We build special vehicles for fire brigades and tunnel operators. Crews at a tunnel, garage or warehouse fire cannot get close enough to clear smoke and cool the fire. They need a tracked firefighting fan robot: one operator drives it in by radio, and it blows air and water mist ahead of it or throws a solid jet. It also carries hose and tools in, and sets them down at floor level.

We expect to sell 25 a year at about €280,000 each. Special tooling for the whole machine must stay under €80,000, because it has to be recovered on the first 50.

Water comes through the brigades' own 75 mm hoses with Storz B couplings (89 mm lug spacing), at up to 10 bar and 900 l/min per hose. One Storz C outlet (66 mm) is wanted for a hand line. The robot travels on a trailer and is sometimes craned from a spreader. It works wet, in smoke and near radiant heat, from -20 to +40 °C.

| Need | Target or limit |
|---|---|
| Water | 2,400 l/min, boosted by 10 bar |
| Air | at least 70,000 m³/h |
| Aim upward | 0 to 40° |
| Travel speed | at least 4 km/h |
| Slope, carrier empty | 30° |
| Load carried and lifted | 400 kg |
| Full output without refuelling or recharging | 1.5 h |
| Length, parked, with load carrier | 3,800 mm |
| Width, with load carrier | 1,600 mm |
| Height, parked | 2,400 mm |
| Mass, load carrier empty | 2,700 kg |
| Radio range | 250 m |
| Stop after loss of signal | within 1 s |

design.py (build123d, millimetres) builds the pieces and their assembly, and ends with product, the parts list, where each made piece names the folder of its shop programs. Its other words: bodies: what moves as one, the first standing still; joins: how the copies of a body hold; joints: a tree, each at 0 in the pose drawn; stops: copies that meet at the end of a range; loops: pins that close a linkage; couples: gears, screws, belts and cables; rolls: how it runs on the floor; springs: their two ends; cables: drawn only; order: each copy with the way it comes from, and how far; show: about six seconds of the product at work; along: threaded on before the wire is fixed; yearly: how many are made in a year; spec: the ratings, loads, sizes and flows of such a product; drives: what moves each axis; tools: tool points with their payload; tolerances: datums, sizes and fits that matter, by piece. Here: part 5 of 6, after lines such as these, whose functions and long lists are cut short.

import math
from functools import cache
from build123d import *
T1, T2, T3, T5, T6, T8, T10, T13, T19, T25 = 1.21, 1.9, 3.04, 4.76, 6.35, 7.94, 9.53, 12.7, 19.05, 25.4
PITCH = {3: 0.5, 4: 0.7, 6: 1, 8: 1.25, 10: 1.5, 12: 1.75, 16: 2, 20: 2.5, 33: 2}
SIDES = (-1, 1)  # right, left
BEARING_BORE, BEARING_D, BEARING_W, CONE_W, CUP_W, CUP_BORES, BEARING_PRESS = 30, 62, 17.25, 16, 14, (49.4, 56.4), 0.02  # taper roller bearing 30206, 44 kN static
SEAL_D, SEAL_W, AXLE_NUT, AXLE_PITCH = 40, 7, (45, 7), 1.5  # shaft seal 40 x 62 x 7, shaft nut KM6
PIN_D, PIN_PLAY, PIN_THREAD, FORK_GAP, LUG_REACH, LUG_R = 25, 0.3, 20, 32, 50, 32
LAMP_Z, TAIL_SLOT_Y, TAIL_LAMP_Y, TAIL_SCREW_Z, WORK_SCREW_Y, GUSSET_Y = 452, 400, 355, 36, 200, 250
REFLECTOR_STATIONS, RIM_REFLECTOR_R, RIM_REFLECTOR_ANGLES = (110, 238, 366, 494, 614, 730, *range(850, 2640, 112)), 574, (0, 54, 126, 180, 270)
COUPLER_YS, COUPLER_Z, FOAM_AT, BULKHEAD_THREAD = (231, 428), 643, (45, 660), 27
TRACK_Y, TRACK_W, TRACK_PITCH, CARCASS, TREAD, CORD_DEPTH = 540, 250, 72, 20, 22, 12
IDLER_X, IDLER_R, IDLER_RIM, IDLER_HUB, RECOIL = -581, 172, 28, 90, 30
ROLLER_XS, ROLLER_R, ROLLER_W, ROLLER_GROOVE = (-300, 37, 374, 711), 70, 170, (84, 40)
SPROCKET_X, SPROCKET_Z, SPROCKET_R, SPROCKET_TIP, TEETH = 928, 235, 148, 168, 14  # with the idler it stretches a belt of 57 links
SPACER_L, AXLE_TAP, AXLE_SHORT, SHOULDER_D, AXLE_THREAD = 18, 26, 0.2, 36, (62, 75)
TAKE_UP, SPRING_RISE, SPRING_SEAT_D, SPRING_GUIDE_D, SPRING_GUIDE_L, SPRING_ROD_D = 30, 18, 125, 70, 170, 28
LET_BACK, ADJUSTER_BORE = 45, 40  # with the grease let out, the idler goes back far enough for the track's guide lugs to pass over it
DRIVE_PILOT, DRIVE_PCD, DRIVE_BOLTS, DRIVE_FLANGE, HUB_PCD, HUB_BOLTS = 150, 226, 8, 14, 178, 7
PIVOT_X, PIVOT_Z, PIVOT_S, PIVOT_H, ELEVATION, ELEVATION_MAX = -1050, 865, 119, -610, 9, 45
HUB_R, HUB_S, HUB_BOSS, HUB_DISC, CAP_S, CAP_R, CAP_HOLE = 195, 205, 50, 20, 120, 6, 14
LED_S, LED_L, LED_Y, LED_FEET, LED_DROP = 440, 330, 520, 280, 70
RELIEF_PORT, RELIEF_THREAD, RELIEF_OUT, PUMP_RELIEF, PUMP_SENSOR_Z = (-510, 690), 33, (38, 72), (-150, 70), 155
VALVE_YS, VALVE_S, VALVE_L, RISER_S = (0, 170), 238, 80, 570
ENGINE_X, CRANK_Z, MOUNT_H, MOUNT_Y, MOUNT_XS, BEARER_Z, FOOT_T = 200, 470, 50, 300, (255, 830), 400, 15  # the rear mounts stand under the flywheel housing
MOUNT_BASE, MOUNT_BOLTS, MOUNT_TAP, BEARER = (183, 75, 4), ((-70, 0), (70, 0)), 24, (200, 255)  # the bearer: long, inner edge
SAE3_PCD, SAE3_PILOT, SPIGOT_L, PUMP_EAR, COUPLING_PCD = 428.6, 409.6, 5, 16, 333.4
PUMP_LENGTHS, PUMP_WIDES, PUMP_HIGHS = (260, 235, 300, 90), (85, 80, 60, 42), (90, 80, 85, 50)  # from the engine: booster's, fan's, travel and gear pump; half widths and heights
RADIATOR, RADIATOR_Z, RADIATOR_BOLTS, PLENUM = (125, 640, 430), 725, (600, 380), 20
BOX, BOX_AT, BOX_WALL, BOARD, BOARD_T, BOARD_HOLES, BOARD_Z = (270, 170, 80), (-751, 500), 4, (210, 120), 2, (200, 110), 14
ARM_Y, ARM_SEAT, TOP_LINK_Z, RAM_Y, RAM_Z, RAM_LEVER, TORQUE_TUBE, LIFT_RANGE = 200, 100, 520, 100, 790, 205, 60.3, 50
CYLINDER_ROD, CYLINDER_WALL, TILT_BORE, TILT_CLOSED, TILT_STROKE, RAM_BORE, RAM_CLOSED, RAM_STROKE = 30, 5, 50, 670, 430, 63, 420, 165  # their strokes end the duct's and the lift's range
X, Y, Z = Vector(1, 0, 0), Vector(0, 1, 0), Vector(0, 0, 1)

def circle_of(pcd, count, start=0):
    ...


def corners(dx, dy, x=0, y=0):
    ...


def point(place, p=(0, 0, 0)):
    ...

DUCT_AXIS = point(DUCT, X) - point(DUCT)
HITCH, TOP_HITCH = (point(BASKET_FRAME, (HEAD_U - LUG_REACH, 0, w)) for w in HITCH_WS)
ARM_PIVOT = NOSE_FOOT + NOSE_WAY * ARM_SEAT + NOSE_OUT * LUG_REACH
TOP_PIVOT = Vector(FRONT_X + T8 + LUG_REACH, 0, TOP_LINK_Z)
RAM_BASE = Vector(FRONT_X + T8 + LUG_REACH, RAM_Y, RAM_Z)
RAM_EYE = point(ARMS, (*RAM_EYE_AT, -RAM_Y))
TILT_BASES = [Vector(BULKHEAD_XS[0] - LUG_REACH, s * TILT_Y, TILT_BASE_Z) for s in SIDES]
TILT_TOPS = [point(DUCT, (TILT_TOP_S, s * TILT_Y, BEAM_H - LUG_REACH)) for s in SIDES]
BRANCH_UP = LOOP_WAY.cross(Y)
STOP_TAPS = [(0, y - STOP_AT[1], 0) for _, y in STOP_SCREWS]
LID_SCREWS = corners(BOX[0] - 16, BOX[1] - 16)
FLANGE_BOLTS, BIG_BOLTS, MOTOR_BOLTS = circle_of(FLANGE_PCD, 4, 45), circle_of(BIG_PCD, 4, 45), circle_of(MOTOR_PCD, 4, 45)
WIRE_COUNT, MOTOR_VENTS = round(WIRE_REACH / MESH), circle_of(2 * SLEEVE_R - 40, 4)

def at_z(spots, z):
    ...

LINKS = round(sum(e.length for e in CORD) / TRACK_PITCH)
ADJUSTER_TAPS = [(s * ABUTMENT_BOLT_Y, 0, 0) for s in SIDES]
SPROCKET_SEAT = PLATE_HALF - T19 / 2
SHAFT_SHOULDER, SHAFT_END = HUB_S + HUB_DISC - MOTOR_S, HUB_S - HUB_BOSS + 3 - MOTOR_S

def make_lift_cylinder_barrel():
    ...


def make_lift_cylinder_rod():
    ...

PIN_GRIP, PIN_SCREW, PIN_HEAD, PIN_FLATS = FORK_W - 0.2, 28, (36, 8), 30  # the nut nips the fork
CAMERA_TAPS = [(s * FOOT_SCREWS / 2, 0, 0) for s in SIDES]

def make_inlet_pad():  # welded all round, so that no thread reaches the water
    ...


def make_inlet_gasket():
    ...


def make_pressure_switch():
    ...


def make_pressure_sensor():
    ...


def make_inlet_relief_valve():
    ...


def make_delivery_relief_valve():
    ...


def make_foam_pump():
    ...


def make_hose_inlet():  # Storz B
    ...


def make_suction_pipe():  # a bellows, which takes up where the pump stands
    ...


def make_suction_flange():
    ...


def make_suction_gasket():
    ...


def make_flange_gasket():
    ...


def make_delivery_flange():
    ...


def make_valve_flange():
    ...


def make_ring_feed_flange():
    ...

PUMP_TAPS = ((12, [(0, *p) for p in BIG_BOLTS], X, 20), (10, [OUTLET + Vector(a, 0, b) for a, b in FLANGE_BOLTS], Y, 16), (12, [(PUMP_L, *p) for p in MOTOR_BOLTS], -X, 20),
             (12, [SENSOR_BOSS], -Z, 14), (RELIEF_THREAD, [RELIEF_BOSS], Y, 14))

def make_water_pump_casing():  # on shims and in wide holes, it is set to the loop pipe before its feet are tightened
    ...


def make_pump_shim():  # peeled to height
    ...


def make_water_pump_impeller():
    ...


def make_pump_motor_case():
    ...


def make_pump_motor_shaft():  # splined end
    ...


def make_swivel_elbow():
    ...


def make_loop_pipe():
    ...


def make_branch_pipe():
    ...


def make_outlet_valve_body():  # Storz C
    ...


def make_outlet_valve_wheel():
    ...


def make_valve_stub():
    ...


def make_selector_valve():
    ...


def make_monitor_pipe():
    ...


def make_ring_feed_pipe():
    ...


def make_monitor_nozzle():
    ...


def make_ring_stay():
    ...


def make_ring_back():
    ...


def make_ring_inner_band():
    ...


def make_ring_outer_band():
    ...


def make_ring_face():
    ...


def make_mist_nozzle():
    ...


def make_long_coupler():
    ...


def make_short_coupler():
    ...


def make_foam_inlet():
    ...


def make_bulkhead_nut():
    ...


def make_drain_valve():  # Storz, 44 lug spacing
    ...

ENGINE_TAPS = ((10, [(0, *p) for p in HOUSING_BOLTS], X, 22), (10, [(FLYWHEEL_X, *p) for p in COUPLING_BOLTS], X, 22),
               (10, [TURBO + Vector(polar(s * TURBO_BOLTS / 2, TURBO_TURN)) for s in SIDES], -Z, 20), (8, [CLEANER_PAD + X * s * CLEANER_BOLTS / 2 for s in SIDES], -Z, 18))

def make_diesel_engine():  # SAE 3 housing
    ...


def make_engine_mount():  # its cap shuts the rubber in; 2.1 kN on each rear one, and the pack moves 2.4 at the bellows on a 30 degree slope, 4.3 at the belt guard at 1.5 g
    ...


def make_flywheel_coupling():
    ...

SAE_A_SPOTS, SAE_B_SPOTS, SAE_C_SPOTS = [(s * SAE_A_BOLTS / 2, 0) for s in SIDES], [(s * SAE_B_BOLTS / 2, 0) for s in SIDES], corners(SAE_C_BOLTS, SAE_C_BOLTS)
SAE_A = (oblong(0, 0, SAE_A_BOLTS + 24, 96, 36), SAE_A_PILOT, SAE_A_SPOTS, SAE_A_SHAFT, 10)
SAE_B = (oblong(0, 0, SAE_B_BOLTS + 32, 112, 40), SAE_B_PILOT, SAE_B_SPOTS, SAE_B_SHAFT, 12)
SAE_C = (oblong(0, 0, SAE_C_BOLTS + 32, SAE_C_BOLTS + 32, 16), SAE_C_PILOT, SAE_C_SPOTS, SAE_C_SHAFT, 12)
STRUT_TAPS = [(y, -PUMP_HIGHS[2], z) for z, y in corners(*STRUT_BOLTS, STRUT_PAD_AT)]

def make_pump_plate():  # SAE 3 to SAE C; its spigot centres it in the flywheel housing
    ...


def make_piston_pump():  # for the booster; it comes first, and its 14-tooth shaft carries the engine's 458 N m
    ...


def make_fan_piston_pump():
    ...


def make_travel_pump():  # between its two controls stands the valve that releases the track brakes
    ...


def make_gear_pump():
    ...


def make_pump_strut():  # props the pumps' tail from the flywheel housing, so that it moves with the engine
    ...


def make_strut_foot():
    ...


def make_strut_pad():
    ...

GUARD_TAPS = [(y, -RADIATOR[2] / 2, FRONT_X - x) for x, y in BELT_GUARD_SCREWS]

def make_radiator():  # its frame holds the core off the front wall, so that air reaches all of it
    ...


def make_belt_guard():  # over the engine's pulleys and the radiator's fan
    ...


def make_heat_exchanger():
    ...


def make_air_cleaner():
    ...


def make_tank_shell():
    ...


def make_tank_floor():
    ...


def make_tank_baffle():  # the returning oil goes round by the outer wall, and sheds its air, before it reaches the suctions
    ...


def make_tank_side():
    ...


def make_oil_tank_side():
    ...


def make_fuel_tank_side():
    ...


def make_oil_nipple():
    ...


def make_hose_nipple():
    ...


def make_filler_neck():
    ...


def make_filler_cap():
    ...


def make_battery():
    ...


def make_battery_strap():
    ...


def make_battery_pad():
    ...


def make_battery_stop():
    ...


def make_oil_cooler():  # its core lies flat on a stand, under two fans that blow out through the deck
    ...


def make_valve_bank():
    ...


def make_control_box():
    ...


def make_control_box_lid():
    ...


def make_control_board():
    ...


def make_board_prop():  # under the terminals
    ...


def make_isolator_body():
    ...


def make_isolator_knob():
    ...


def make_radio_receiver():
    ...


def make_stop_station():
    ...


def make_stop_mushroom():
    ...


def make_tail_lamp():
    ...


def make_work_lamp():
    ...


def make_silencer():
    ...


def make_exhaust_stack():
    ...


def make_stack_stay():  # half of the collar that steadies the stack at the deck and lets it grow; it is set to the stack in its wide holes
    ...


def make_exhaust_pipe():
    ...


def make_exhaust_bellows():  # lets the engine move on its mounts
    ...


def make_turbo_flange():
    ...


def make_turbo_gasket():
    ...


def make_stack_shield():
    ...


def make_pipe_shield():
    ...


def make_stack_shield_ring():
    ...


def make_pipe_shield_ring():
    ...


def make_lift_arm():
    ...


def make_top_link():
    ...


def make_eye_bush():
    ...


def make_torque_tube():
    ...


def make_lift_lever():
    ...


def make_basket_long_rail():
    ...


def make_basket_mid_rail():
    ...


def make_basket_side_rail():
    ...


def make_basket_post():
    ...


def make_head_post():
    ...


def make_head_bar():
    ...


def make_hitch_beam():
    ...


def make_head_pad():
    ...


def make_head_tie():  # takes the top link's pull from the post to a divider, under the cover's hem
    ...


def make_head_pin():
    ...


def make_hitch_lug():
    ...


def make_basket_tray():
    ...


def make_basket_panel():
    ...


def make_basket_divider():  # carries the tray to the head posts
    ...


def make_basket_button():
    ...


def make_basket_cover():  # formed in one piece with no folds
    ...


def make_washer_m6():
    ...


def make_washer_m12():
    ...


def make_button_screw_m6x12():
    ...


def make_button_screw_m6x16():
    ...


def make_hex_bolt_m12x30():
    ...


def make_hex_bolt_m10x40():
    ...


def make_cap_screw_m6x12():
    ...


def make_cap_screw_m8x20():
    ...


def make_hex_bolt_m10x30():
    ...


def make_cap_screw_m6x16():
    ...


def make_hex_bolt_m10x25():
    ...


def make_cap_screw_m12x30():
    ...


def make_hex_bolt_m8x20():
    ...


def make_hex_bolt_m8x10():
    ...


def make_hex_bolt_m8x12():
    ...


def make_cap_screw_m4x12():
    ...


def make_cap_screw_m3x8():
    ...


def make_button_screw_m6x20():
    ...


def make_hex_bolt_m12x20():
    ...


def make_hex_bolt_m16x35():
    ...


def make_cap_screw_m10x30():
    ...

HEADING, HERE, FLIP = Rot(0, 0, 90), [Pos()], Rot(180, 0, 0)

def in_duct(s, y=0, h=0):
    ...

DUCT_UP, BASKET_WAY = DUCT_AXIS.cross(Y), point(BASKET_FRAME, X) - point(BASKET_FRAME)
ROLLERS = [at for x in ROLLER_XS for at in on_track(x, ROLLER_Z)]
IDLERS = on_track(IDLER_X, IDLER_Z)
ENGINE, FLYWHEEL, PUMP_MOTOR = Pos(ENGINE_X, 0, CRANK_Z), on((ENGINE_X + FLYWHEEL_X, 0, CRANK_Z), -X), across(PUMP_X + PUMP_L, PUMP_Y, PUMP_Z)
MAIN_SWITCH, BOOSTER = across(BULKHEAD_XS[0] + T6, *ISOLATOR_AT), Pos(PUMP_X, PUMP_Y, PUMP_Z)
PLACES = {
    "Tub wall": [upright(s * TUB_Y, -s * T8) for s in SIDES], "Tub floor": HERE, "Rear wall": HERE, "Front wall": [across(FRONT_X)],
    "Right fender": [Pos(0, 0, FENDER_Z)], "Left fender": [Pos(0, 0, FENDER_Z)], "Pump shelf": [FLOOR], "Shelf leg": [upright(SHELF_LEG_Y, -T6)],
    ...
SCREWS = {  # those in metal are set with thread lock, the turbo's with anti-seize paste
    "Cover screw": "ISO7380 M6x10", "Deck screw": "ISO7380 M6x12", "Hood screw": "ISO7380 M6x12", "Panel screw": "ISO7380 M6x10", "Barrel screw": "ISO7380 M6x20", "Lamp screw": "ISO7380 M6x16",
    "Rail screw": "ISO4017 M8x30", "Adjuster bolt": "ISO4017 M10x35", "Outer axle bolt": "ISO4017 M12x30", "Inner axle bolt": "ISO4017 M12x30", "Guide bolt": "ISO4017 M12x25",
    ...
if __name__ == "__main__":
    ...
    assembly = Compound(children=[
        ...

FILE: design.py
        *[HEADING * at * make_inlet_pad() for at in PLACES["Inlet pad"]],  # Inlet pad
        *[HEADING * at * make_inlet_gasket() for at in PLACES["Inlet gasket"]],  # Inlet gasket
        *[HEADING * at * make_pressure_switch() for at in PLACES["Pressure switch"]],  # Pressure switch
        *[HEADING * at * make_hose_inlet() for at in PLACES["Hose inlet"]],  # Hose inlet
        *[HEADING * at * make_cap_screw_m8x20() for at in PLACES["Inlet bolt"]],  # Inlet bolt

        *[HEADING * at * make_suction_pipe() for at in PLACES["Suction pipe"]],  # Suction pipe
        *[HEADING * at * make_suction_flange() for at in PLACES["Suction flange"]],  # Suction flange
        *[HEADING * at * make_suction_gasket() for at in PLACES["Suction gasket"]],  # Suction gasket
        *[HEADING * at * make_hex_bolt_m12x30() for at in PLACES["Suction bolt"]],  # Suction bolt
        *[HEADING * at * make_water_pump_casing() for at in PLACES["Water pump casing"]],  # Water pump casing
        *[HEADING * at * make_water_pump_impeller() for at in PLACES["Water pump impeller"]],  # Water pump impeller
        *[HEADING * at * make_pump_shim() for at in PLACES["Pump shim"]],  # Pump shim
        *[HEADING * at * make_washer_m12() for at in PLACES["Pump washer"]],  # Pump washer
        *[HEADING * at * make_hex_bolt_m12x30() for at in PLACES["Pump foot bolt"]],  # Pump foot bolt
        *[HEADING * at * make_inlet_relief_valve() for at in PLACES["Inlet relief valve"]],  # Inlet relief valve
        *[HEADING * at * make_delivery_relief_valve() for at in PLACES["Delivery relief valve"]],  # Delivery relief valve
        *[HEADING * at * make_pressure_sensor() for at in PLACES["Pressure sensor"]],  # Pressure sensor
        *[HEADING * at * make_foam_pump() for at in PLACES["Foam pump"]],  # Foam pump
        *[HEADING * at * make_hex_bolt_m8x12() for at in PLACES["Foam pump bolt"]],  # Foam pump bolt
        *[HEADING * at * make_pump_motor_case() for at in PLACES["Pump motor case"]],  # Pump motor case
        *[HEADING * at * make_pump_motor_shaft() for at in PLACES["Pump motor shaft"]],  # Pump motor shaft
        *[HEADING * at * make_delivery_flange() for at in PLACES["Delivery flange"]],  # Delivery flange
        *[HEADING * at * make_loop_pipe() for at in PLACES["Loop pipe"]],  # Loop pipe
        *[HEADING * at * make_swivel_elbow() for at in PLACES["Swivel elbow"]],  # Swivel elbow
        *[HEADING * at * make_branch_pipe() for at in PLACES["Branch pipe"]],  # Branch pipe
        *[HEADING * at * make_outlet_valve_body() for at in PLACES["Outlet valve body"]],  # Outlet valve body
        *[HEADING * at * make_outlet_valve_wheel() for at in PLACES["Outlet valve wheel"]],  # Outlet valve wheel
        *[HEADING * at * make_valve_stub() for at in PLACES["Valve stub"]],  # Valve stub
        *[HEADING * at * make_selector_valve() for at in PLACES["Selector valve"]],  # Selector valve
        *[HEADING * at * make_valve_flange() for at in PLACES["Valve flange"]],  # Valve flange
        *[HEADING * at * make_ring_feed_flange() for at in PLACES["Ring feed flange"]],  # Ring feed flange
        *[HEADING * at * make_flange_gasket() for at in PLACES["Flange gasket"]],  # Flange gasket
        *[HEADING * at * make_hex_bolt_m10x30() for at in PLACES["Flange bolt"]],  # Flange bolt
        *[HEADING * at * make_monitor_pipe() for at in PLACES["Monitor pipe"]],  # Monitor pipe
        *[HEADING * at * make_ring_feed_pipe() for at in PLACES["Ring feed pipe"]],  # Ring feed pipe
        *[HEADING * at * make_monitor_nozzle() for at in PLACES["Monitor nozzle"]],  # Monitor nozzle
        *[HEADING * at * make_ring_stay() for at in PLACES["Ring stay"]],  # Ring stay
        *[HEADING * at * make_ring_back() for at in PLACES["Ring back"]],  # Ring back
        *[HEADING * at * make_ring_inner_band() for at in PLACES["Ring inner band"]],  # Ring inner band
        *[HEADING * at * make_ring_outer_band() for at in PLACES["Ring outer band"]],  # Ring outer band
        *[HEADING * at * make_ring_face() for at in PLACES["Ring face"]],  # Ring face
        *[HEADING * at * make_mist_nozzle() for at in PLACES["Mist nozzle"]],  # Mist nozzle
        *[HEADING * at * make_long_coupler() for at in PLACES["Long coupler"]],  # Long coupler
        *[HEADING * at * make_short_coupler() for at in PLACES["Short coupler"]],  # Short coupler
        *[HEADING * at * make_foam_inlet() for at in PLACES["Foam inlet"]],  # Foam inlet
        *[HEADING * at * make_bulkhead_nut() for at in PLACES["Bulkhead nut"]],  # Bulkhead nut
        *[HEADING * at * make_drain_valve() for at in PLACES["Drain valve"]],  # Drain valve
        *[HEADING * at * make_cap_screw_m6x16() for at in PLACES["Drain bolt"]],  # Drain bolt
        *[HEADING * at * make_diesel_engine() for at in PLACES["Diesel engine"]],  # Diesel engine
        *[HEADING * at * make_engine_mount() for at in PLACES["Engine mount"]],  # Engine mount
        *[HEADING * at * make_hex_bolt_m16x35() for at in PLACES["Mount bolt"]],  # Mount bolt
        *[HEADING * at * make_hex_bolt_m12x20() for at in PLACES["Mount base bolt"]],  # Mount base bolt
        *[HEADING * at * make_flywheel_coupling() for at in PLACES["Flywheel coupling"]],  # Flywheel coupling
        *[HEADING * at * make_hex_bolt_m10x25() for at in PLACES["Coupling bolt"]],  # Coupling bolt
        *[HEADING * at * make_pump_plate() for at in PLACES["Pump plate"]],  # Pump plate
        *[HEADING * at * make_hex_bolt_m10x30() for at in PLACES["Housing bolt"]],  # Housing bolt
        *[HEADING * at * make_travel_pump() for at in PLACES["Travel pump"]],  # Travel pump
        *[HEADING * at * make_piston_pump() for at in PLACES["Piston pump"]],  # Piston pump
        *[HEADING * at * make_fan_piston_pump() for at in PLACES["Fan piston pump"]],  # Fan piston pump
        *[HEADING * at * make_gear_pump() for at in PLACES["Gear pump"]],  # Gear pump
        *[HEADING * at * make_cap_screw_m12x30() for at in PLACES["Pump bolt"]],  # Pump bolt
        *[HEADING * at * make_cap_screw_m10x30() for at in PLACES["Gear pump bolt"]],  # Gear pump bolt
        *[HEADING * at * make_pump_strut() for at in PLACES["Pump strut"]],  # Pump strut
        *[HEADING * at * make_strut_foot() for at in PLACES["Strut foot"]],  # Strut foot
        *[HEADING * at * make_strut_pad() for at in PLACES["Strut pad"]],  # Strut pad
        *[HEADING * at * make_hex_bolt_m10x40() for at in PLACES["Strut foot bolt"]],  # Strut foot bolt
        *[HEADING * at * make_hex_bolt_m12x30() for at in PLACES["Strut pad bolt"]],  # Strut pad bolt
        *[HEADING * at * make_heat_exchanger() for at in PLACES["Heat exchanger"]],  # Heat exchanger
        *[HEADING * at * make_hex_bolt_m8x12() for at in PLACES["Exchanger bolt"]],  # Exchanger bolt
        *[HEADING * at * make_radiator() for at in PLACES["Radiator"]],  # Radiator
        *[HEADING * at * make_hex_bolt_m10x25() for at in PLACES["Radiator bolt"]],  # Radiator bolt
        *[HEADING * at * make_belt_guard() for at in PLACES["Belt guard"]],  # Belt guard
        *[HEADING * at * make_button_screw_m6x12() for at in PLACES["Belt guard screw"]],  # Belt guard screw
        *[HEADING * at * make_air_cleaner() for at in PLACES["Air cleaner"]],  # Air cleaner
        *[HEADING * at * make_hex_bolt_m8x20() for at in PLACES["Cleaner bolt"]],  # Cleaner bolt
        *[HEADING * at * make_tank_shell() for at in PLACES["Tank shell"]],  # Tank shell
        *[HEADING * at * make_tank_floor() for at in PLACES["Tank floor"]],  # Tank floor
        *[HEADING * at * make_tank_baffle() for at in PLACES["Tank baffle"]],  # Tank baffle
        *[HEADING * at * make_tank_side() for at in PLACES["Tank side"]],  # Tank side
        *[HEADING * at * make_oil_tank_side() for at in PLACES["Oil tank side"]],  # Oil tank side
        *[HEADING * at * make_fuel_tank_side() for at in PLACES["Fuel tank side"]],  # Fuel tank side
        *[HEADING * at * make_oil_nipple() for at in PLACES["Oil nipple"]],  # Oil nipple
        *[HEADING * at * make_hose_nipple() for at in PLACES["Hose nipple"]],  # Hose nipple
        *[HEADING * at * make_filler_neck() for at in PLACES["Filler neck"]],  # Filler neck
        *[HEADING * at * make_filler_cap() for at in PLACES["Filler cap"]],  # Filler cap
        *[HEADING * at * make_hex_bolt_m8x10() for at in PLACES["Tank bolt"]],  # Tank bolt
        *[HEADING * at * make_battery() for at in PLACES["Battery"]],  # Battery
        *[HEADING * at * make_battery_stop() for at in PLACES["Battery stop"]],  # Battery stop
        *[HEADING * at * make_battery_pad() for at in PLACES["Battery pad"]],  # Battery pad
        *[HEADING * at * make_battery_strap() for at in PLACES["Battery strap"]],  # Battery strap
        *[HEADING * at * make_oil_cooler() for at in PLACES["Oil cooler"]],  # Oil cooler
        *[HEADING * at * make_valve_bank() for at in PLACES["Valve bank"]],  # Valve bank
        *[HEADING * at * make_hex_bolt_m8x12() for at in PLACES["Fender bolt"]],  # Fender bolt
        *[HEADING * at * make_cap_screw_m8x20() for at in PLACES["Valve bank bolt"]],  # Valve bank bolt
        *[HEADING * at * make_control_box() for at in PLACES["Control box"]],  # Control box
        *[HEADING * at * make_control_box_lid() for at in PLACES["Control box lid"]],  # Control box lid
        *[HEADING * at * make_cap_screw_m4x12() for at in PLACES["Lid screw"]],  # Lid screw
        *[HEADING * at * make_control_board() for at in PLACES["Control board"]],  # Control board
        *[HEADING * at * make_cap_screw_m3x8() for at in PLACES["Board screw"]],  # Board screw
        *[HEADING * at * make_board_prop() for at in PLACES["Board prop"]],  # Board prop
        *[HEADING * at * make_isolator_body() for at in PLACES["Isolator body"]],  # Isolator body
        *[HEADING * at * make_isolator_knob() for at in PLACES["Isolator knob"]],  # Isolator knob
        *[HEADING * at * make_cap_screw_m6x12() for at in PLACES["Isolator screw"]],  # Isolator screw
        *[HEADING * at * make_radio_receiver() for at in PLACES["Radio receiver"]],  # Radio receiver
        *[HEADING * at * make_button_screw_m6x20() for at in PLACES["Receiver screw"]],  # Receiver screw
        *[HEADING * at * make_stop_station() for at in PLACES["Stop station"]],  # Stop station
        *[HEADING * at * make_stop_mushroom() for at in PLACES["Stop mushroom"]],  # Stop mushroom
        *[HEADING * at * make_button_screw_m6x12() for at in PLACES["Stop screw"]],  # Stop screw
        *[HEADING * at * make_button_screw_m6x16() for at in PLACES["Stop foot screw"]],  # Stop foot screw
        *[HEADING * at * make_tail_lamp() for at in PLACES["Tail lamp"]],  # Tail lamp
        *[HEADING * at * make_work_lamp() for at in PLACES["Work lamp"]],  # Work lamp
        *[HEADING * at * make_button_screw_m6x16() for at in PLACES["Lamp screw"]],  # Lamp screw
        *[HEADING * at * make_silencer() for at in PLACES["Silencer"]],  # Silencer
        *[HEADING * at * make_exhaust_stack() for at in PLACES["Exhaust stack"]],  # Exhaust stack
        *[HEADING * at * make_stack_stay() for at in PLACES["Stack stay"]],  # Stack stay
        *[HEADING * at * make_washer_m6() for at in PLACES["Stay washer"]],  # Stay washer
        *[HEADING * at * make_button_screw_m6x16() for at in PLACES["Stay screw"]],  # Stay screw
        *[HEADING * at * make_exhaust_pipe() for at in PLACES["Exhaust pipe"]],  # Exhaust pipe
        *[HEADING * at * make_turbo_flange() for at in PLACES["Turbo flange"]],  # Turbo flange
        *[HEADING * at * make_hex_bolt_m10x25() for at in PLACES["Turbo bolt"]],  # Turbo bolt
        *[HEADING * at * make_turbo_gasket() for at in PLACES["Turbo gasket"]],  # Turbo gasket
        *[HEADING * at * make_exhaust_bellows() for at in PLACES["Exhaust bellows"]],  # Exhaust bellows
        *[HEADING * at * make_stack_shield() for at in PLACES["Stack shield"]],  # Stack shield
        *[HEADING * at * make_stack_shield_ring() for at in PLACES["Stack shield ring"]],  # Stack shield ring
        *[HEADING * at * make_pipe_shield() for at in PLACES["Pipe shield"]],  # Pipe shield
        *[HEADING * at * make_pipe_shield_ring() for at in PLACES["Pipe shield ring"]],  # Pipe shield ring
        *[HEADING * at * make_lift_arm() for at in PLACES["Lift arm"]],  # Lift arm
        *[HEADING * at * make_top_link() for at in PLACES["Top link"]],  # Top link
        *[HEADING * at * make_eye_bush() for at in PLACES["Eye bush"]],  # Eye bush
        *[HEADING * at * make_torque_tube() for at in PLACES["Torque tube"]],  # Torque tube
        *[HEADING * at * make_lift_lever() for at in PLACES["Lift lever"]],  # Lift lever
        *[HEADING * at * make_lift_cylinder_barrel() for at in PLACES["Lift cylinder barrel"]],  # Lift cylinder barrel
        *[HEADING * at * make_lift_cylinder_rod() for at in PLACES["Lift cylinder rod"]],  # Lift cylinder rod
        *[HEADING * at * make_basket_long_rail() for at in PLACES["Basket long rail"]],  # Basket long rail
        *[HEADING * at * make_basket_mid_rail() for at in PLACES["Basket mid rail"]],  # Basket mid rail
        *[HEADING * at * make_basket_side_rail() for at in PLACES["Basket side rail"]],  # Basket side rail
        *[HEADING * at * make_basket_post() for at in PLACES["Basket post"]],  # Basket post
        *[HEADING * at * make_basket_tray() for at in PLACES["Basket tray"]],  # Basket tray
        *[HEADING * at * make_basket_panel() for at in PLACES["Basket panel"]],  # Basket panel
        *[HEADING * at * make_basket_divider() for at in PLACES["Basket divider"]],  # Basket divider
        *[HEADING * at * make_head_pad() for at in PLACES["Head pad"]],  # Head pad
        *[HEADING * at * make_head_tie() for at in PLACES["Head tie"]],  # Head tie
        *[HEADING * at * make_head_post() for at in PLACES["Head post"]],  # Head post
        *[HEADING * at * make_head_bar() for at in PLACES["Head bar"]],  # Head bar
        *[HEADING * at * make_head_pin() for at in PLACES["Head pin"]],  # Head pin
        *[HEADING * at * make_hitch_beam() for at in PLACES["Hitch beam"]],  # Hitch beam
        *[HEADING * at * make_hitch_lug() for at in PLACES["Hitch lug"]],  # Hitch lug
        *[HEADING * at * make_basket_button() for at in PLACES["Basket button"]],  # Basket button
        *[HEADING * at * make_basket_cover() for at in PLACES["Basket cover"]],  # Basket cover
    ])


def each(name, *numbers):
    return [f"{name}-{k}" for k in numbers or range(1, len(PLACES[name]) + 1)]


def every(*names):
    return [copy for name in names for copy in each(name)]


def span(name, first, last, step=1):
    return each(name, *range(first, last + 1, step))


def xyz(v):
    return [round(c, 4) + 0.0 for c in Vector(v)]


def world(v):
    return [round(c, 6) + 0.0 for c in point(HEADING, v)]


def place_of(copy):
    name, k = copy.rsplit("-", 1)
    return PLACES[name][int(k) - 1]


def axis_of(copy, way=Z):
    return point(place_of(copy), way) - point(place_of(copy))


RED, BLACK, ZINC, STAINLESS, ALUMINIUM = "#a81e28 paint", "black paint", "zinc steel", "stainless steel", "aluminium"
S235, S355, V2A, AL5052, AL6061 = "mild steel S235", "structural steel S355", "stainless steel 304", "aluminium 5052-H32", "aluminium 6061-T6"
WIRES = [f"Guard wire {k}" for k in range(1, WIRE_COUNT + 1)]
MADE = {
    (S355, RED): ["Tub floor", "Tub wall", "Front wall", "Right fender", "Left fender", "Pump shelf", "Shelf leg", "Outrigger", "Drive housing", "Engine bearer", "Clevis lug", "Bumper gusset", "Bumper end", "Right post", "Left post", "Side web",
                  "Lifting eye", "Front lifting eye", "Receiver bracket", "Battery stop", "Inner track plate", "Outer track plate", "Track beam", "Abutment", "Abutment strut", "Plate post", "Rear flange", "Front rib", "Lift beam", "Cradle rail", "Cradle cheek",
                  "Motor plate", "Guide vane", "Vane lug", "Barrel strap", "Tilt lug", "Bulkhead rib", "Post gusset", "Lift rail", "Ram beam", "Lift arm", "Top link", "Torque tube", "Lift lever"],
    (S235, RED): ["Rear wall", "Right bulkhead", "Left bulkhead", "Deck bracket", "Bumper", "Side frame", "Side cover", "Fan casing", "Motor sleeve"],
    (S355, BLACK): ["Yoke arm", "Yoke plate", "Idler guide", "Pump strut", "Strut foot", "Strut pad"], (S235, BLACK): ["Battery strap"],
    ("steel C45", BLACK): ["Roller", "Idler"], ("wear steel 450 HB", BLACK): ["Sprocket"], ("spring steel", BLACK): ["Recoil spring"],
    ("steel C45", ZINC): ["Roller axle", "Idler axle", "Idler sleeve", "Axle spacer", "Hub spacer"], ("alloy steel 42CrMo4", ZINC): ["Clevis pin"],
    (V2A, RED): ["Header channel", "Header front", "Header end", "Inlet pad", "Suction flange"],
    (V2A, STAINLESS): ["Valve guard", "Rear panel", "Coupler panel", "Panel strap", "Guard ring", *WIRES, "Barrel lug", "Water manifold", "Cross tube", "Pivot collar", "Stub axle", "Swivel flange", "Stub cap", "Delivery flange", "Loop pipe", "Branch pipe", "Valve stub",
                       "Valve flange", "Ring feed flange", "Monitor pipe", "Ring feed pipe", "Monitor nozzle", "Ring stay", "Ring back", "Ring inner band", "Ring outer band", "Ring face", "Tank shell",
                       "Tank floor", "Tank baffle", "Tank side", "Oil tank side", "Fuel tank side", "Oil nipple", "Hose nipple", "Filler neck", "Exhaust stack", "Stack stay", "Exhaust pipe", "Turbo flange", "Stack shield", "Stack shield ring", "Pipe shield", "Pipe shield ring"],
    (AL5052, ALUMINIUM): ["Right deck", "Left deck", "Cooler hood", "Belt guard", "Basket tray", "Basket panel", "Basket divider"],
    (AL6061, ALUMINIUM): ["Rim spacer", "Fan hub", "Clamp ring", "Basket long rail", "Basket mid rail", "Basket side rail", "Basket post", "Basket button", "Head pad", "Head tie", "Head post", "Head bar", "Head pin",
                          "Hitch beam", "Hitch lug"],
    ("aluminium 3003-H14", RED): ["Barrel"], ("aluminium 3003-H14", ALUMINIUM): ["Hub cap"], ("aluminium A356", ALUMINIUM): ["Fan blade"],
    ("phosphor bronze", "bronze"): ["Pivot bush", "Eye bush"], ("PA6", "#b8262c plastic"): ["Intake rim"], ("HDPE", "black plastic"): ["Slide rail"],
    ("rubber EPDM", "black rubber"): ["Suction gasket", "Flange gasket", "Inlet gasket", "Battery pad"], ("fabric", "#e8242c fabric"): ["Basket cover"], ("FR4", "green plastic"): ["Control board"],
}


def tapped(d, spots, way, depth, pitch=None, male=False):
    return [{"male": male, "d": d, "pitch": pitch or PITCH[d], "from": xyz(p), "to": xyz(Vector(p) + way * depth)} for p in spots]


def bought(name, material, finish, grams, *threads):
    return {"bought": name, "material": material, "finish": finish, "grams": grams, **({"threads": [t for row in threads for t in row]} if threads else {})}


TRAVEL_DRIVE = "hydraulic travel drive: axial piston motor 18 cm3, planetary gearbox 30:1, spring-applied disc brake, speed pickup, 2000 N m"
WHEEL_BEARING = "taper roller bearing 30206, 30 x 62 x 17.25"
FAN_MOTOR, WATER_MOTOR = (f"bent-axis hydraulic motor 40 cm3, 350 bar, ISO 3019-2 flange 125, {shaft}" for shaft in ("outrigger bearing, keyed shaft 45, speed pickup", "splined shaft"))
WATER_PUMP, OUTLET_COCK = "centrifugal fire pump 2400 l/min at 10 bar, mechanical seal, two bearings, drain plug", "screw-down outlet valve DN32 PN25, weld end, Storz C"
TILT_CYLINDER, LIFT_CYLINDER = (f"hydraulic cylinder {bore}/{CYLINDER_ROD} x {stroke}, 200 bar, load-holding valve" for bore, stroke in ((TILT_BORE, TILT_STROKE), (RAM_BORE, RAM_STROKE)))
STOP_STATION, BOX_NAME = "emergency stop station, 55 mm head, 2 NC 10 A, IP67", "die-cast aluminium enclosure 270 x 170 x 84, IP67, sixteen M16 glands"
TENSIONER, ISOLATOR_NAME = f"track tensioner: grease cylinder {ADJUSTER_BORE} bore x {LET_BACK + TAKE_UP}, filling valve, captive spring rod", "battery isolator 12 V 300 A, two positions with detent, IP67"
THROUGH_DRIVE = [tapped(bolt, at_z(spots, length), -Z, PUMP_EAR) for (_, _, spots, _, bolt), length in zip((SAE_C, SAE_B, SAE_A), PUMP_LENGTHS)]
LOOP_VALVES = "cross-port relief and make-up valves 320 bar, flushing valve, proportional coil 12 V 1 A"
PANEL_THREAD, RELIEF_PLUG = tapped(BULKHEAD_THREAD, [(0, 0, 0)], -Z, 20, 2, True), tapped(RELIEF_THREAD, [(0, 0, 0)], -Z, 12, male=True)
BOUGHT = {
    **{name: {"bought": standard, "finish": STAINLESS if standard.startswith("ISO7380") else ZINC} for name, standard in SCREWS.items()},
    **{name: {"bought": f"{SCREWS[name]} A4-70", "finish": STAINLESS} for name in ("Inlet bolt", "Drain bolt")},  # always wet
    "Vane bolt": {"bought": SCREWS["Vane bolt"], "finish": "black steel"},
    **{name: bought("large washer ISO7093 M6, 18 x 1.6, stainless steel", V2A, STAINLESS, 2.8) for name in ("Barrel shim", "Barrel washer", "Stay washer")},
    **{name: bought("large washer ISO7093 M12, 37 x 3, zinc steel", "mild steel", ZINC, 22) for name in ("Hub washer", "Pump washer")},
    "Hood nut": {"bought": "CLINCH M6"}, "Pin nut": {"bought": "ISO7040 M20"}, "Swivel ring": {"bought": "ORING 82x4"}, "Spigot ring": {"bought": "ORING 75x3"},
    "Bearing inner ring": bought(WHEEL_BEARING, "bearing steel 100Cr6", "ground steel", 154), "Bearing outer ring": bought(WHEEL_BEARING, "bearing steel 100Cr6", "ground steel", 76),  # packed with grease
    "Bearing shim": bought("shim ring 30 x 42 x 1, steel, DIN 988", "steel DC01", "steel", 5.3),
    "Wheel seal": bought("rotary shaft seal 40 x 62 x 7, type AS, nbr", "rubber", "black rubber", 27),
    "Axle nut": bought("shaft nut KM6 M30 x 1.5", "steel C45", ZINC, 43, tapped(BEARING_BORE, [(0, 0, 0)], Z, AXLE_NUT[1], AXLE_PITCH)),
    "Parallel key": bought("parallel key DIN6885 A 14 x 9 x 56, steel C45", "steel C45", "steel", 52), "Blade dowel": {"bought": "ISO2338 8x32"},
    "Reflector": bought("self-adhesive reflector 100 x 34", "acrylic", "#d8d8d0 plastic", 3), "Small reflector": bought("self-adhesive reflector 80 x 34", "acrylic", "#d8d8d0 plastic", 3),
    "Rubber track": bought(f"rubber track belt {TRACK_W} x {TRACK_PITCH} x {LINKS}, steel cords, heat-resistant", "rubber", "black rubber", 68000),
    "Travel drive case": bought(TRAVEL_DRIVE, "cast iron", BLACK, 15000),
    "Travel drive hub": bought(TRAVEL_DRIVE, "cast iron", "#7a1c24 paint", 13000, tapped(10, at_z(circle_of(HUB_PCD, HUB_BOLTS), SPROCKET_SEAT), -Z, 19)),
    "Grease cylinder": bought(TENSIONER, "steel C45", BLACK, 4600, tapped(10, ADJUSTER_TAPS, -Z, 18)), "Spring rod": bought(TENSIONER, "steel C45", "chrome", 950, tapped(12, [(0, 0, 0)], Z, 20)),
    "Grommet": bought("rubber grommet for a 36 mm hole, 6 mm panel, EPDM", "rubber EPDM", "black rubber", 4), "Hose grommet": bought("rubber grommet for a 56 mm hole, 8 mm panel, EPDM", "rubber EPDM", "black rubber", 7),
    "Slot grommet": bought("edge grommet strip for an 8 mm panel, silicone rubber, 275 long", "silicone", "black rubber", 12),
    "Isolator body": bought(ISOLATOR_NAME, "PA6", "black plastic", 260), "Isolator knob": bought(ISOLATOR_NAME, "PA6", "#d8342c plastic", 25),
    "Pressure switch": bought("pressure switch 1.5 bar, PN25, 12 V 4 A, M12 with bonded seal, IP67", V2A, STAINLESS, 110, tapped(12, [(0, 0, 0)], -Z, 12, male=True)),
    "Pressure sensor": bought("pressure transmitter 0 to 25 bar, 12 V, output 0 to 10 V, M12 with bonded seal, IP67", V2A, STAINLESS, 90, tapped(12, [(0, 0, 0)], -Z, 12, male=True)),
    "Inlet relief valve": bought("water relief valve DN25, set to 12 bar, M33 x 2 with bonded seal", "brass C360", "brass", 1400, RELIEF_PLUG),
    "Delivery relief valve": bought("water relief valve DN25, set to 17.5 bar, with thermal dump at 60 C, M33 x 2 with bonded seal", "brass C360", "brass", 1500, RELIEF_PLUG),
    "Foam pump": bought("foam concentrate dosing pump with hydraulic motor, 25 l/min at 16 bar, non-return valve", "phosphor bronze", "bronze", 8000),
    "Strainer": bought("flanged basket strainer 66 x 100, 6 mm slots", V2A, STAINLESS, 190), "Suction pipe": bought("metal bellows DN100 PN16, 106 long, weld ends, with liner", V2A, RED, 1300),
    "Pump shim": bought("laminated shim 37 x 13 x 3, peelable", V2A, STAINLESS, 22),
    "Board prop": bought("self-adhesive board support post 20 x 10, nylon", "PA6", "white plastic", 3),
    "Exhaust bellows": bought("braided exhaust bellows 76.1 x 150, weld ends", V2A, STAINLESS, 700), "Turbo gasket": bought("exhaust gasket, stainless steel with graphite, 1.5 thick", V2A, STAINLESS, 40),
    "Fan motor case": bought(FAN_MOTOR, "cast iron", BLACK, 16000), "Fan motor shaft": bought(FAN_MOTOR, "alloy steel 42CrMo4", "steel", 2600, tapped(12, [(0, 0, SHAFT_END)], Z, 34)),
    "Pump motor case": bought(WATER_MOTOR, "cast iron", BLACK, 12000), "Pump motor shaft": bought(WATER_MOTOR, "alloy steel 42CrMo4", "steel", 1200),
    "Water pump casing": bought(WATER_PUMP, "phosphor bronze", "bronze", 52000, *(tapped(*row) for row in PUMP_TAPS)), "Water pump impeller": bought(WATER_PUMP, V2A, STAINLESS, 7000),
    "Tilt cylinder barrel": bought(TILT_CYLINDER, S355, RED, 6500), "Tilt cylinder rod": bought(TILT_CYLINDER, "steel C45", "chrome", 4500),
    "Lift cylinder barrel": bought(LIFT_CYLINDER, S355, RED, 5800), "Lift cylinder rod": bought(LIFT_CYLINDER, "steel C45", "chrome", 3400),
    "LED bar": bought("LED light bar 12 V 36 W, IP68", ALUMINIUM, "#f4f6f8 plastic", 1100, tapped(6, [(s * LED_FEET / 2, 0, 0) for s in SIDES], -Z, 14)),
    "Camera": bought("video camera 12 V 4 W with transmitter and foot, 90 degree lens, IP68", ALUMINIUM, "#5c6670 paint", 600, tapped(6, CAMERA_TAPS, Z, 12)),
    "Junction box": bought("junction box with terminals, glands and bracket, IP68", ALUMINIUM, "#5c6670 paint", 450), "Antenna": bought("whip antenna 433 MHz with bracket", "stainless steel 304", BLACK, 300),
    "Hose inlet": bought("Storz B inlet with non-return valve, square flange, PN25", ALUMINIUM, ALUMINIUM, 1900),
    "Swivel elbow": bought("weld elbow DN80 88.9 x 5.6, R76, 105 deg", V2A, STAINLESS, 1600),
    "Outlet valve body": bought(OUTLET_COCK, V2A, STAINLESS, 1800), "Outlet valve wheel": bought(OUTLET_COCK, ALUMINIUM, RED, 90),
    "Selector valve": bought("compact ball valve DN65 PN25, four M10 a side, with spring-return hydraulic actuator", V2A, STAINLESS, 9000, tapped(10, at_z(FLANGE_BOLTS, 0), Z, 22), tapped(10, at_z(FLANGE_BOLTS, VALVE_L), -Z, 22)),
    "Mist nozzle": bought("hollow-cone mist nozzle M8 x 1 with strainer, 1.1 l/min at 15 bar", "brass C360", "brass", 7, tapped(8, [(0, 0, 0)], -Z, 6, 1, True)),
    "Long coupler": bought("hydraulic bulkhead quick coupler, male, M27 x 2", V2A, STAINLESS, 1100, PANEL_THREAD), "Short coupler": bought("hydraulic bulkhead quick coupler, female, M27 x 2", V2A, STAINLESS, 1100, PANEL_THREAD),
    "Foam inlet": bought("foam concentrate bulkhead inlet with non-return valve and cap, M27 x 2", ALUMINIUM, "#6e141c paint", 700, PANEL_THREAD),
    "Bulkhead nut": bought("bulkhead lock nut M27 x 2", V2A, STAINLESS, 40, tapped(BULKHEAD_THREAD, [(0, 0, 0)], Z, 9, 2)),
    "Drain valve": bought("drain cock with Storz D coupling", ALUMINIUM, ALUMINIUM, 600),
    "Diesel engine": bought("four-cylinder turbo diesel engine 115 kW, water-cooled, SAE 3 housing, starter 12 V 3 kW, alternator 150 A, CAN", "cast iron", "#2f4a36 paint", 470000, *(tapped(*row) for row in ENGINE_TAPS)),
    "Engine mount": bought("captive engine mount 183 x 75 x 50, M16, 315 kg, with bump and rebound stops: 690 N/mm upright, 1700 along, 520 across", "steel C45", ZINC, 1100, tapped(16, [(0, 0, MOUNT_H)], -Z, MOUNT_TAP)),
    "Flywheel coupling": bought("elastic flywheel coupling SAE 11.5, 600 N m", "steel C45", BLACK, 7000),
    "Pump plate": bought("pump mounting flange, SAE 3 flywheel housing to SAE C four-bolt", "cast iron", BLACK, 18000, tapped(12, at_z(SAE_C_SPOTS, 0), Z, T13 + SPIGOT_L)),
    "Piston pump": bought(f"closed-circuit variable axial piston pump 63 cm3, SAE C, through drive SAE C, charge pump 12 cm3, {LOOP_VALVES}", "cast iron", BLACK, 39000, THROUGH_DRIVE[0]),
    "Fan piston pump": bought(f"closed-circuit variable axial piston pump 46 cm3, SAE C, through drive SAE B, charge pump 9 cm3, {LOOP_VALVES}", "cast iron", BLACK, 31000, THROUGH_DRIVE[1]),
    "Travel pump": bought("tandem closed-circuit axial piston pump 2 x 21 cm3, SAE B, through drive SAE A, charge pump 7 cm3, cross-port relief valves, 3/2 brake release valve, five coils 12 V 1 A", "cast iron", BLACK, 33000,
                          THROUGH_DRIVE[2], tapped(12, STRUT_TAPS, Y, 20)),
    "Heat exchanger": bought("two-circuit tube heat exchanger 130 x 480, PN25: 60 l/min of water takes 25 kW from oil and 50 kW from coolant", ALUMINIUM, "grey paint", 14000),
    "Gear pump": bought("hydraulic gear pump 8 cm3, SAE A", ALUMINIUM, ALUMINIUM, 3000),
    "Radiator": bought("engine radiator 640 x 430 with air frame, guarded electric fan 12 V 800 W and thermostat", ALUMINIUM, BLACK, 25000, tapped(10, at_z(corners(*RADIATOR_BOLTS), 0), Z, 22), tapped(6, GUARD_TAPS, Y, 12)),
    "Air cleaner": bought("dry air cleaner 168 x 385 with foot", "PP", "black plastic", 2800), "Filler cap": bought("vented push-in filler cap 54, NBR", "rubber NBR", "black rubber", 150),
    "Battery": bought("lead-acid starter battery 12 V 100 Ah with terminal fuse box", "PP", "black plastic", 24000),
    "Oil cooler": bought("oil cooler 12 kW at 50 K, core 390 x 200, 100 l/min, with stand, filter, 1.5 bar bypass, two fans 12 V 110 W and thermostat", ALUMINIUM, BLACK, 19000),
    "Valve bank": bought("hydraulic valve bank with unloading inlet, relief 200 bar, 50 bar on the duct's ports, eight coils 12 V 1 A", "cast iron", BLACK, 18000),
    "Control box": bought(BOX_NAME, ALUMINIUM, "grey paint", 1750, tapped(4, at_z(LID_SCREWS, BOX[2]), -Z, 12), tapped(3, at_z(corners(*BOARD_HOLES), BOARD_Z), -Z, 9)),
    "Control box lid": bought("lid with seal for the enclosure 270 x 170", ALUMINIUM, "grey paint", 490),
    "Radio receiver": bought("radio remote control receiver 433 MHz, 12 V 5 W, CAN, two monitored stop relays 10 A in series, IP67", "PA6", "#e6c42a plastic", 900, tapped(6, [(s * 65, 0, 0) for s in SIDES], Z, 14)),
    "Stop station": bought(STOP_STATION, ALUMINIUM, "#c02a34 paint", 700, tapped(6, STOP_TAPS, Z, 14)), "Stop mushroom": bought(STOP_STATION, "PA6", "#d8342c plastic", 40),

    "Tail lamp": bought("LED tail lamp 12 V 3 W, IP68", "PC", "#ff3c3c plastic", 250, tapped(6, [(0, s * TAIL_SCREW_Z, 0) for s in SIDES], -Z, 14)),
    "Work lamp": bought("LED work lamp 12 V 24 W, IP68", ALUMINIUM, "#f4f6f8 plastic", 1300, tapped(6, [(s * WORK_SCREW_Y, 0, 0) for s in SIDES], -Z, 14)),
    "Silencer": bought("exhaust silencer 200 x 440 with spark arrester, weld ends 76.1", V2A, STAINLESS, 11000),
}
for name in ("Grommet", "Hose grommet", "Slot grommet"):
    BOUGHT[name]["flexible"] = True
PLANNED_THREADS = {"Clevis pin": tapped(PIN_THREAD, [(0, 0, -PIN_GRIP - 5)], -Z, PIN_SCREW - 5, male=True),
                   "Idler axle": [t for s in SIDES for t in tapped(BEARING_BORE, [(0, 0, s * AXLE_THREAD[0])], Z * s, AXLE_THREAD[1] - AXLE_THREAD[0], AXLE_PITCH, True)]}


def joined(kind, firsts, *others):
    """Each of the others is joined to the firsts in turn."""
    return [[copy, firsts[k % len(firsts)], kind] for row in others for k, copy in enumerate(row)]


def welded(first, *others):
    return joined("weld", *(each(row) if isinstance(row, str) else row for row in (first, *others)))


def doubled(copies, times=2):
    return [copy for copy in copies for _ in range(times)]


WHEEL_COPIES, FENDERS = every("Roller", "Idler"), every("Right fender", "Left fender")
PORT_SIDES, PORTS = every("Oil tank side", "Fuel tank side"), (each("Oil nipple"), each("Hose nipple", 1, 2), each("Hose nipple", 3, 4, 5))
FLAT_WIRES, UPRIGHT_WIRES = ([copy for name in WIRES for copy in each(name, *pair)] for pair in ((1, 2), (3, 4)))
JOINS = [
    *welded("Tub floor", "Tub wall", "Rear wall"), *welded("Rear wall", "Tub wall", FENDERS, "Bumper", "Bumper gusset", "Bumper end"), *welded("Front wall", "Tub wall", FENDERS, "Deck bracket", "Lift rail", each("Clevis lug", 7, 8)),
    *welded("Tub wall", FENDERS, "Outrigger", "Drive housing", "Engine bearer"), *welded("Pump shelf", FENDERS), *welded("Shelf leg", "Pump shelf", "Tub floor"), *welded("Right fender", "Right bulkhead", "Battery stop"), *welded("Left fender", "Left bulkhead"),
    *welded(doubled(["Right bulkhead-1", "Left bulkhead-1"]), span("Clevis lug", 1, 4)), *welded("Tub floor", "Lift rail", each("Clevis lug", 5, 6)), *welded("Ram beam", "Lift rail", each("Clevis lug", 9, 10)),
    *welded("Lift rail", "Front lifting eye"), *welded("Bulkhead rib", ["Right bulkhead-1", "Left bulkhead-1"], FENDERS), *welded("Post gusset", "Left post", "Bumper"),
    *welded("Bumper", "Bumper gusset", "Bumper end", "Left post", "Header channel", "Receiver bracket"), *welded("Right post", "Valve guard"),
    *welded("Header channel", "Header front", "Header end", "Inlet pad", "Right post"), *welded("Header front", "Header end"), *welded("Suction pipe", "Header front", "Suction flange"),
    *welded("Side frame", "Side web", "Lifting eye"), *welded("Side web", FENDERS), *welded(["Side frame-1"], "Right bulkhead", "Front wall"), *welded(["Side frame-2"], "Left bulkhead", "Front wall"),
    *welded("Inner track plate", "Outrigger", "Drive housing", "Track beam", "Abutment", "Abutment strut", "Plate post"), *welded("Abutment", "Track beam", "Abutment strut"), *welded(doubled(each("Yoke plate")), "Yoke arm"),
    *joined("press", doubled(WHEEL_COPIES), each("Bearing outer ring"), each("Wheel seal")),
    *joined("glue", [*doubled(each("Side frame"), len(REFLECTOR_STATIONS)), "Bumper-1", "Bumper-1", *each("Bumper end")], each("Reflector")), *joined("glue", ["Intake rim-1"], each("Small reflector")),

    *welded("Rear flange", "Fan casing", "Lift beam", "Cradle rail", "Cradle cheek"), *welded("Fan casing", "Front rib", "Lift beam", "Guide vane"), *welded("Front rib", "Lift beam", "Cradle rail", "Cradle cheek"),
    *welded(doubled(each("Lift beam")), "Tilt lug"), *welded(doubled(each("Front rib")), "Tilt lug"), *welded("Motor sleeve", "Motor plate", "Guide vane"), *welded("Guide vane", "Vane lug"),
    *welded("Cross tube", "Cradle cheek", "Pivot collar"), *welded("Water manifold", "Cross tube", "Valve stub"),
    *welded("Valve stub", each("Valve flange", 1, 2)), *joined("press", each("Pivot collar"), each("Pivot bush")),
    *welded("Guard ring", FLAT_WIRES, UPRIGHT_WIRES),  # the wires are also spot-welded at every crossing
    *welded("Monitor pipe", ["Valve flange-3"], "Monitor nozzle", "Ring stay"), *welded("Ring feed pipe", "Ring feed flange", "Ring back"), *welded("Ring back", "Ring stay", "Ring inner band", "Ring outer band", "Barrel lug"),
    *welded("Ring face", "Ring inner band", "Ring outer band"), *welded("Swivel elbow", "Swivel flange", "Loop pipe"), *welded("Loop pipe", "Delivery flange", "Branch pipe"), *welded("Branch pipe", "Outlet valve body"),
    *joined("press", each("Fan hub"), each("Fan motor shaft"), each("Blade dowel")),
    *joined("press", ["Water pump impeller-1"], ["Pump motor shaft-1"]),  # a sliding spline
    *joined("press", each("Stub axle"), each("Swivel ring")), *joined("press", every("Swivel flange", "Stub cap"), each("Spigot ring")),  # stretched into their grooves
    *joined("press", ["Right deck-1"], each("Hood nut")), *joined("glue", each("Control box"), each("Board prop")),

    *welded("Pump strut", "Strut foot", "Strut pad"),
    *welded("Tank shell", "Tank floor", "Filler neck"), *welded("Tank shell", "Tank side", PORT_SIDES), *welded("Tank floor", "Tank side", PORT_SIDES),
    *welded("Tank baffle", ["Tank floor-1", "Oil tank side-1"]), *welded("Oil tank side", PORTS[0]), *welded("Fuel tank side", PORTS[1]), *welded("Header front", PORTS[2]), *joined("press", each("Filler neck"), each("Filler cap")),
    *joined("glue", each("Battery strap"), each("Battery pad")),
    *welded("Silencer", "Exhaust stack", "Exhaust bellows"), *welded("Exhaust pipe", "Exhaust bellows", "Turbo flange", "Pipe shield ring"), *welded("Exhaust stack", "Stack shield ring"),
    *welded("Stack shield", "Stack shield ring"), *welded("Pipe shield", "Pipe shield ring"),

    *welded("Torque tube", "Lift arm", "Lift lever"), *joined("press", doubled(every("Lift arm", "Top link"), 4), each("Eye bush")),
    *welded(doubled(each("Basket long rail", 1, 3)), "Basket post"), *welded(doubled(each("Basket long rail", 2, 4)), "Basket post"),
    *welded(each("Basket long rail", 1, 2), "Basket side rail"), *welded(each("Basket long rail", 3, 4), "Basket side rail"), *welded("Basket mid rail", each("Basket post", 1, 2), each("Head pad", 3, 4)),
    *welded("Basket tray", "Basket side rail", "Basket panel", "Basket divider", "Basket button"), *welded(["Basket panel-1"], "Basket divider", "Basket mid rail"), *welded(["Basket panel-2"], "Basket divider"),
    *welded(each("Basket long rail", 1, 3), "Basket panel"), *welded(["Basket long rail-1"], each("Head pad", 1, 2)), *welded("Head post", "Head pad", "Head tie"), *welded(["Basket panel-1"], "Head tie"),
    *welded("Head bar", "Head post", "Head pin"), *welded(["Head post-1"], "Hitch beam"), *welded(["Head post-2"], "Hitch beam"), *welded(["Hitch beam-1"], span("Hitch lug", 1, 4)), *welded(["Hitch beam-2"], each("Hitch lug", 5, 6)),
    *joined("rests", each("Basket cover"), each("Basket long rail", 2, 4)),  # and laced to its two buttons
]

SIDE_NAMES = ("right", "left")
NOZZLE_RING = ["Ring back", "Ring inner band", "Ring outer band", "Ring face", "Ring stay", "Monitor pipe", "Ring feed pipe", "Monitor nozzle", "Ring feed flange", "Barrel lug", "Mist nozzle"]
BASKET_PIECES = [name for name in PLACES if name.startswith(("Basket", "Head ", "Hitch"))]
ROLLER_NAMES = [f"{side} roller {k + 1}" for k in range(len(ROLLER_XS)) for side in SIDE_NAMES]
WHEEL_NAMES = [*ROLLER_NAMES, "right idler", "left idler"]


def wheel_rings(name, k):
    return each(name, 2 * k + 1, 2 * k + 2)


def pinned(*numbers):
    return each("Clevis pin", *numbers) + each("Pin nut", *numbers)


BODIES = {
    "chassis": ["Tub floor-1"],
    **{f"{side} sprocket": [*each("Travel drive hub", k + 1), *each("Sprocket", k + 1), *span("Sprocket bolt", HUB_BOLTS * k + 1, HUB_BOLTS * (k + 1))] for k, side in enumerate(SIDE_NAMES)},
    **{name: [WHEEL_COPIES[k], *wheel_rings("Bearing outer ring", k), *wheel_rings("Wheel seal", k)] for k, name in enumerate(WHEEL_NAMES)},
    **{f"{side} yoke": [*(f"{name}-{k + 1}" for name in ("Yoke plate", "Idler axle", "Idler sleeve", "Spring rod", "Yoke bolt")), *wheel_rings("Yoke arm", k), *wheel_rings("Axle nut", k), *(copy for name in ("Bearing inner ring", "Bearing shim", "Axle spacer") for copy in wheel_rings(name, 8 + k))]
       for k, side in enumerate(SIDE_NAMES)},
    "duct": [*every("Fan casing", "Intake rim", "Rim spacer", "Guard ring", "Guard screw", *WIRES, "Small reflector", "Rear flange", "Front rib", "Lift beam", "Cradle rail", "Cradle cheek", "Motor plate", "Motor sleeve",
                    "Guide vane", "Barrel strap", "Cone screw", "Vane lug", "Vane bolt", "Tilt lug", "Barrel", "Barrel shim", "Barrel washer", "Barrel screw", "Mouth screw", "Fan motor case", "Water manifold", "Cross tube", "Pivot collar", "Pivot bush", "LED bar", "LED screw", "Camera", "Camera screw", "Junction box", "Antenna", "Foot screw", "Valve stub", "Selector valve",
                    "Valve flange", *NOZZLE_RING), *span("Motor bolt", 1, 4), *span("Flange gasket", 1, 4), *span("Flange bolt", 1, 16), *pinned(7, 8)],
    "fan": every("Fan hub", "Fan motor shaft", "Parallel key", "Fan blade", "Clamp ring", "Blade bolt", "Blade dowel", "Hub cap", "Hub cap screw", "Hub spacer", "Hub washer", "Hub bolt"),
    **{f"{side} tilt {part}": each(f"Tilt cylinder {part}", k + 1) for k, side in enumerate(SIDE_NAMES) for part in ("barrel", "rod")},
    "impeller": every("Water pump impeller", "Pump motor shaft"), "handwheel": each("Outlet valve wheel"), "mushroom": each("Stop mushroom"), "knob": each("Isolator knob"),
    "lift arms": [*every("Lift arm", "Torque tube", "Lift lever"), *span("Eye bush", 1, 8), *pinned(9)], "top link": ["Top link-1", *span("Eye bush", 9, 12)],
    "lift barrel": ["Lift cylinder barrel-1"], "lift rod": ["Lift cylinder rod-1"], "basket": [*every(*BASKET_PIECES), *pinned(10, 11, 12)],
}


def joint(name, base, moves, at, axis=Y, kind="hinge", **words):
    return {"name": name, "type": kind, "on": base, "moves": moves, "at": world(at), "axis": world(axis), **words}


def ram_joints(name, base, top, shut, stroke):
    out = (top - base).length - shut
    return [joint(f"{name} swing", "chassis", f"{name} barrel", base), joint(f"{name} stroke", f"{name} barrel", f"{name} rod", top, (top - base).normalized(), "slide", range=[round(-out, 1), round(stroke - out, 1)])]


JOINTS = [
    *(joint(f"{side} drive", "chassis", f"{side} sprocket", (SPROCKET_X, s * TRACK_Y, SPROCKET_Z)) for s, side in zip(SIDES, SIDE_NAMES)),
    *(joint(f"{side} recoil", "chassis", f"{side} yoke", at.position, X, "slide", range=[0, RECOIL]) for at, side in zip(IDLERS, SIDE_NAMES)),
    *(joint(f"{side} idler", f"{side} yoke", f"{side} idler", at.position) for at, side in zip(IDLERS, SIDE_NAMES)),
    *(joint(name, "chassis", name, at.position) for at, name in zip(ROLLERS, ROLLER_NAMES)),
    joint("elevation", "chassis", "duct", (PIVOT_X, 0, PIVOT_Z), -Y, range=[-ELEVATION, ELEVATION_MAX - ELEVATION], holds_by=every("Tilt cylinder barrel", "Tilt cylinder rod")[::2]),
    joint("fan", "duct", "fan", point(in_duct(HUB_S)), -DUCT_AXIS),
    *(j for side, base, top in zip(SIDE_NAMES, TILT_BASES, TILT_TOPS) for j in ram_joints(f"{side} tilt", base, top, TILT_CLOSED, TILT_STROKE)),
    joint("water pump", "chassis", "impeller", PUMP_MOTOR.position, -X),
    joint("lift", "chassis", "lift arms", ARM_PIVOT, -Y, range=[-LIFT_RANGE, 0]), joint("top link", "chassis", "top link", TOP_PIVOT), joint("hitch", "lift arms", "basket", HITCH),
    *ram_joints("lift", RAM_BASE, RAM_EYE, RAM_CLOSED, RAM_STROKE),
    joint("outlet valve", "chassis", "handwheel", place_of("Outlet valve wheel-1").position, BRANCH_UP, range=[0, 1080], holds_by=every("Outlet valve body", "Outlet valve wheel")),
    joint("stop button", "chassis", "mushroom", place_of("Stop mushroom-1").position, Z, "slide", range=[-6, 0], holds_by=every("Stop station", "Stop mushroom")),
    joint("isolator", "chassis", "knob", MAIN_SWITCH.position, X, range=[0, 90], holds_by=every("Isolator body", "Isolator knob")),
]
LOOPS = [{"between": pair, "at": world(at), "axis": world(Y)} for pair, at in ((["right tilt rod", "duct"], TILT_TOPS[0]), (["left tilt rod", "duct"], TILT_TOPS[1]), (["top link", "basket"], TOP_HITCH), (["lift rod", "lift arms"], RAM_EYE))]


# Order of assembly

def named(copies):
    return copies if isinstance(copies, list) else [copies] if copies[0] == "@" else each(copies)


def put(copies, way=None, travel=100, *more):
    """One step; further (way, travel) pairs make a path from the place outward."""
    moves = [(way, travel), *zip(more[::2], more[1::2])]
    return [{"put": named(copies), **({} if way is None else {"path": [world(w * t) for w, t in moves]} if more else {"from": world(Vector(way).normalized()), "travel": travel})}]


def along(copies, travel=100, way=Z):
    """Each copy comes in along its own axis; parallel ones share a step."""
    steps = {}
    for copy in named(copies):
        steps.setdefault(tuple(xyz(axis_of(copy, way))), []).append(copy)
    return [step for direction, row in steps.items() for step in put(row, direction, travel)]


def screwed(*rows):
    return [step for row in rows for step in along(row, int(SCREWS[named(row)[0].rsplit("-", 1)[0]].split("x")[1]) + 2)]


def dodged(copies, *moves):
    """Screws that are drawn out along their axis and then go round what is in their way."""
    length = int(SCREWS[copies[0].rsplit("-", 1)[0]].split("x")[1])
    return put(copies, axis_of(copies[0]), length + 2, *moves)


def motor_bolts(first):
    """The motor's bent barrel overhangs two of them."""
    near, far = each("Motor bolt", first, first + 1), each("Motor bolt", first + 2, first + 3)
    return screwed(near) + [step for copy, s in zip(far, SIDES) for step in dodged([copy], Y * s, 30, axis_of(copy), 300)]


def flange_bolts(first, way, *more):
    """Four bolts behind a pipe flange; each pair steps aside from the pipe."""
    pairs = each("Flange bolt", first, first + 3), each("Flange bolt", first + 1, first + 2)
    aside = (place_of(pairs[0][0]).position - place_of(pairs[1][0]).position).normalized()
    return [step for pair, s in zip(pairs, (1, -1)) for step in dodged(pair, aside * s, 20, way, *(more or (300,)))]


def sideways(copies, travel=300, way=1):
    """Right and left copies in turn, each from its own side."""
    return [step for k, s in enumerate(SIDES) for step in put(named(copies)[k::2], Y * s * way, travel)]


def group(name, *steps):
    return [{"group": name, "steps": [step for row in steps for step in row]}]


def bearings(k):
    rings = [step for inner, outer in zip(wheel_rings("Bearing inner ring", k), wheel_rings("Bearing outer ring", k)) for step in put([inner, outer], axis_of(inner), 60)]
    return along(wheel_rings("Bearing shim", k), 60) + rings + along(wheel_rings("Axle spacer", k), 40) + along(wheel_rings("Wheel seal", k), 30, -Z)


def nutted(number, *moves):
    return along(each("Clevis pin", number), 88) + along(each("Pin nut", number), 30) if not moves else [
        step for name, travel in (("Clevis pin", 88), ("Pin nut", 30)) for step in put(each(name, number), axis_of(f"{name}-{number}"), travel, *moves)]


AFT, BASKET_UP = -DUCT_AXIS, BASKET_WAY.cross(Y)
CHASSIS_ORDER = [
    put("Tub floor"), sideways("Tub wall"), put("Rear wall", -X), put("Front wall", X), put(every("Engine bearer", "Shelf leg"), Z, 700), put(FENDERS, Z, 600), put(every("Pump shelf", "Battery stop"), Z, 500), sideways("Outrigger"),
    sideways("Drive housing"), sideways("Inner track plate"), sideways("Track beam"), sideways("Abutment"), sideways("Abutment strut"), sideways("Plate post"), put(every("Right bulkhead", "Left bulkhead"), Z, 600), put("Bulkhead rib", X, 100, Z, 600), put("Deck bracket", -X, 100, Z, 400),
    put("Lift rail", X), put("Ram beam", X), put("Front lifting eye", X), along(span("Clevis lug", 1, 8), 100, X), put(each("Clevis lug", 9, 10), X),
    put("Bumper gusset", -X), put("Bumper", -X, 300), sideways("Bumper end"),
    group("header", put("Header channel"), put("Header front", X), sideways("Header end"), put("Inlet pad", -X), put(PORTS[2], X), put("Suction pipe", X), put("Suction flange", X)), put("@header", Z, 500),
    put(every("Right post", "Left post", "Receiver bracket"), Z, 500), put("Valve guard", -Y), put("Post gusset", Z, 500),
    *(group(f"{side} frame", put(each("Side frame", k + 1)), put(each("Side web", k + 1), -Z, 600), put(each("Lifting eye", k + 1), Z)) + put(f"@{side} frame", Y * s) for k, (s, side) in enumerate(zip(SIDES, SIDE_NAMES))),
]
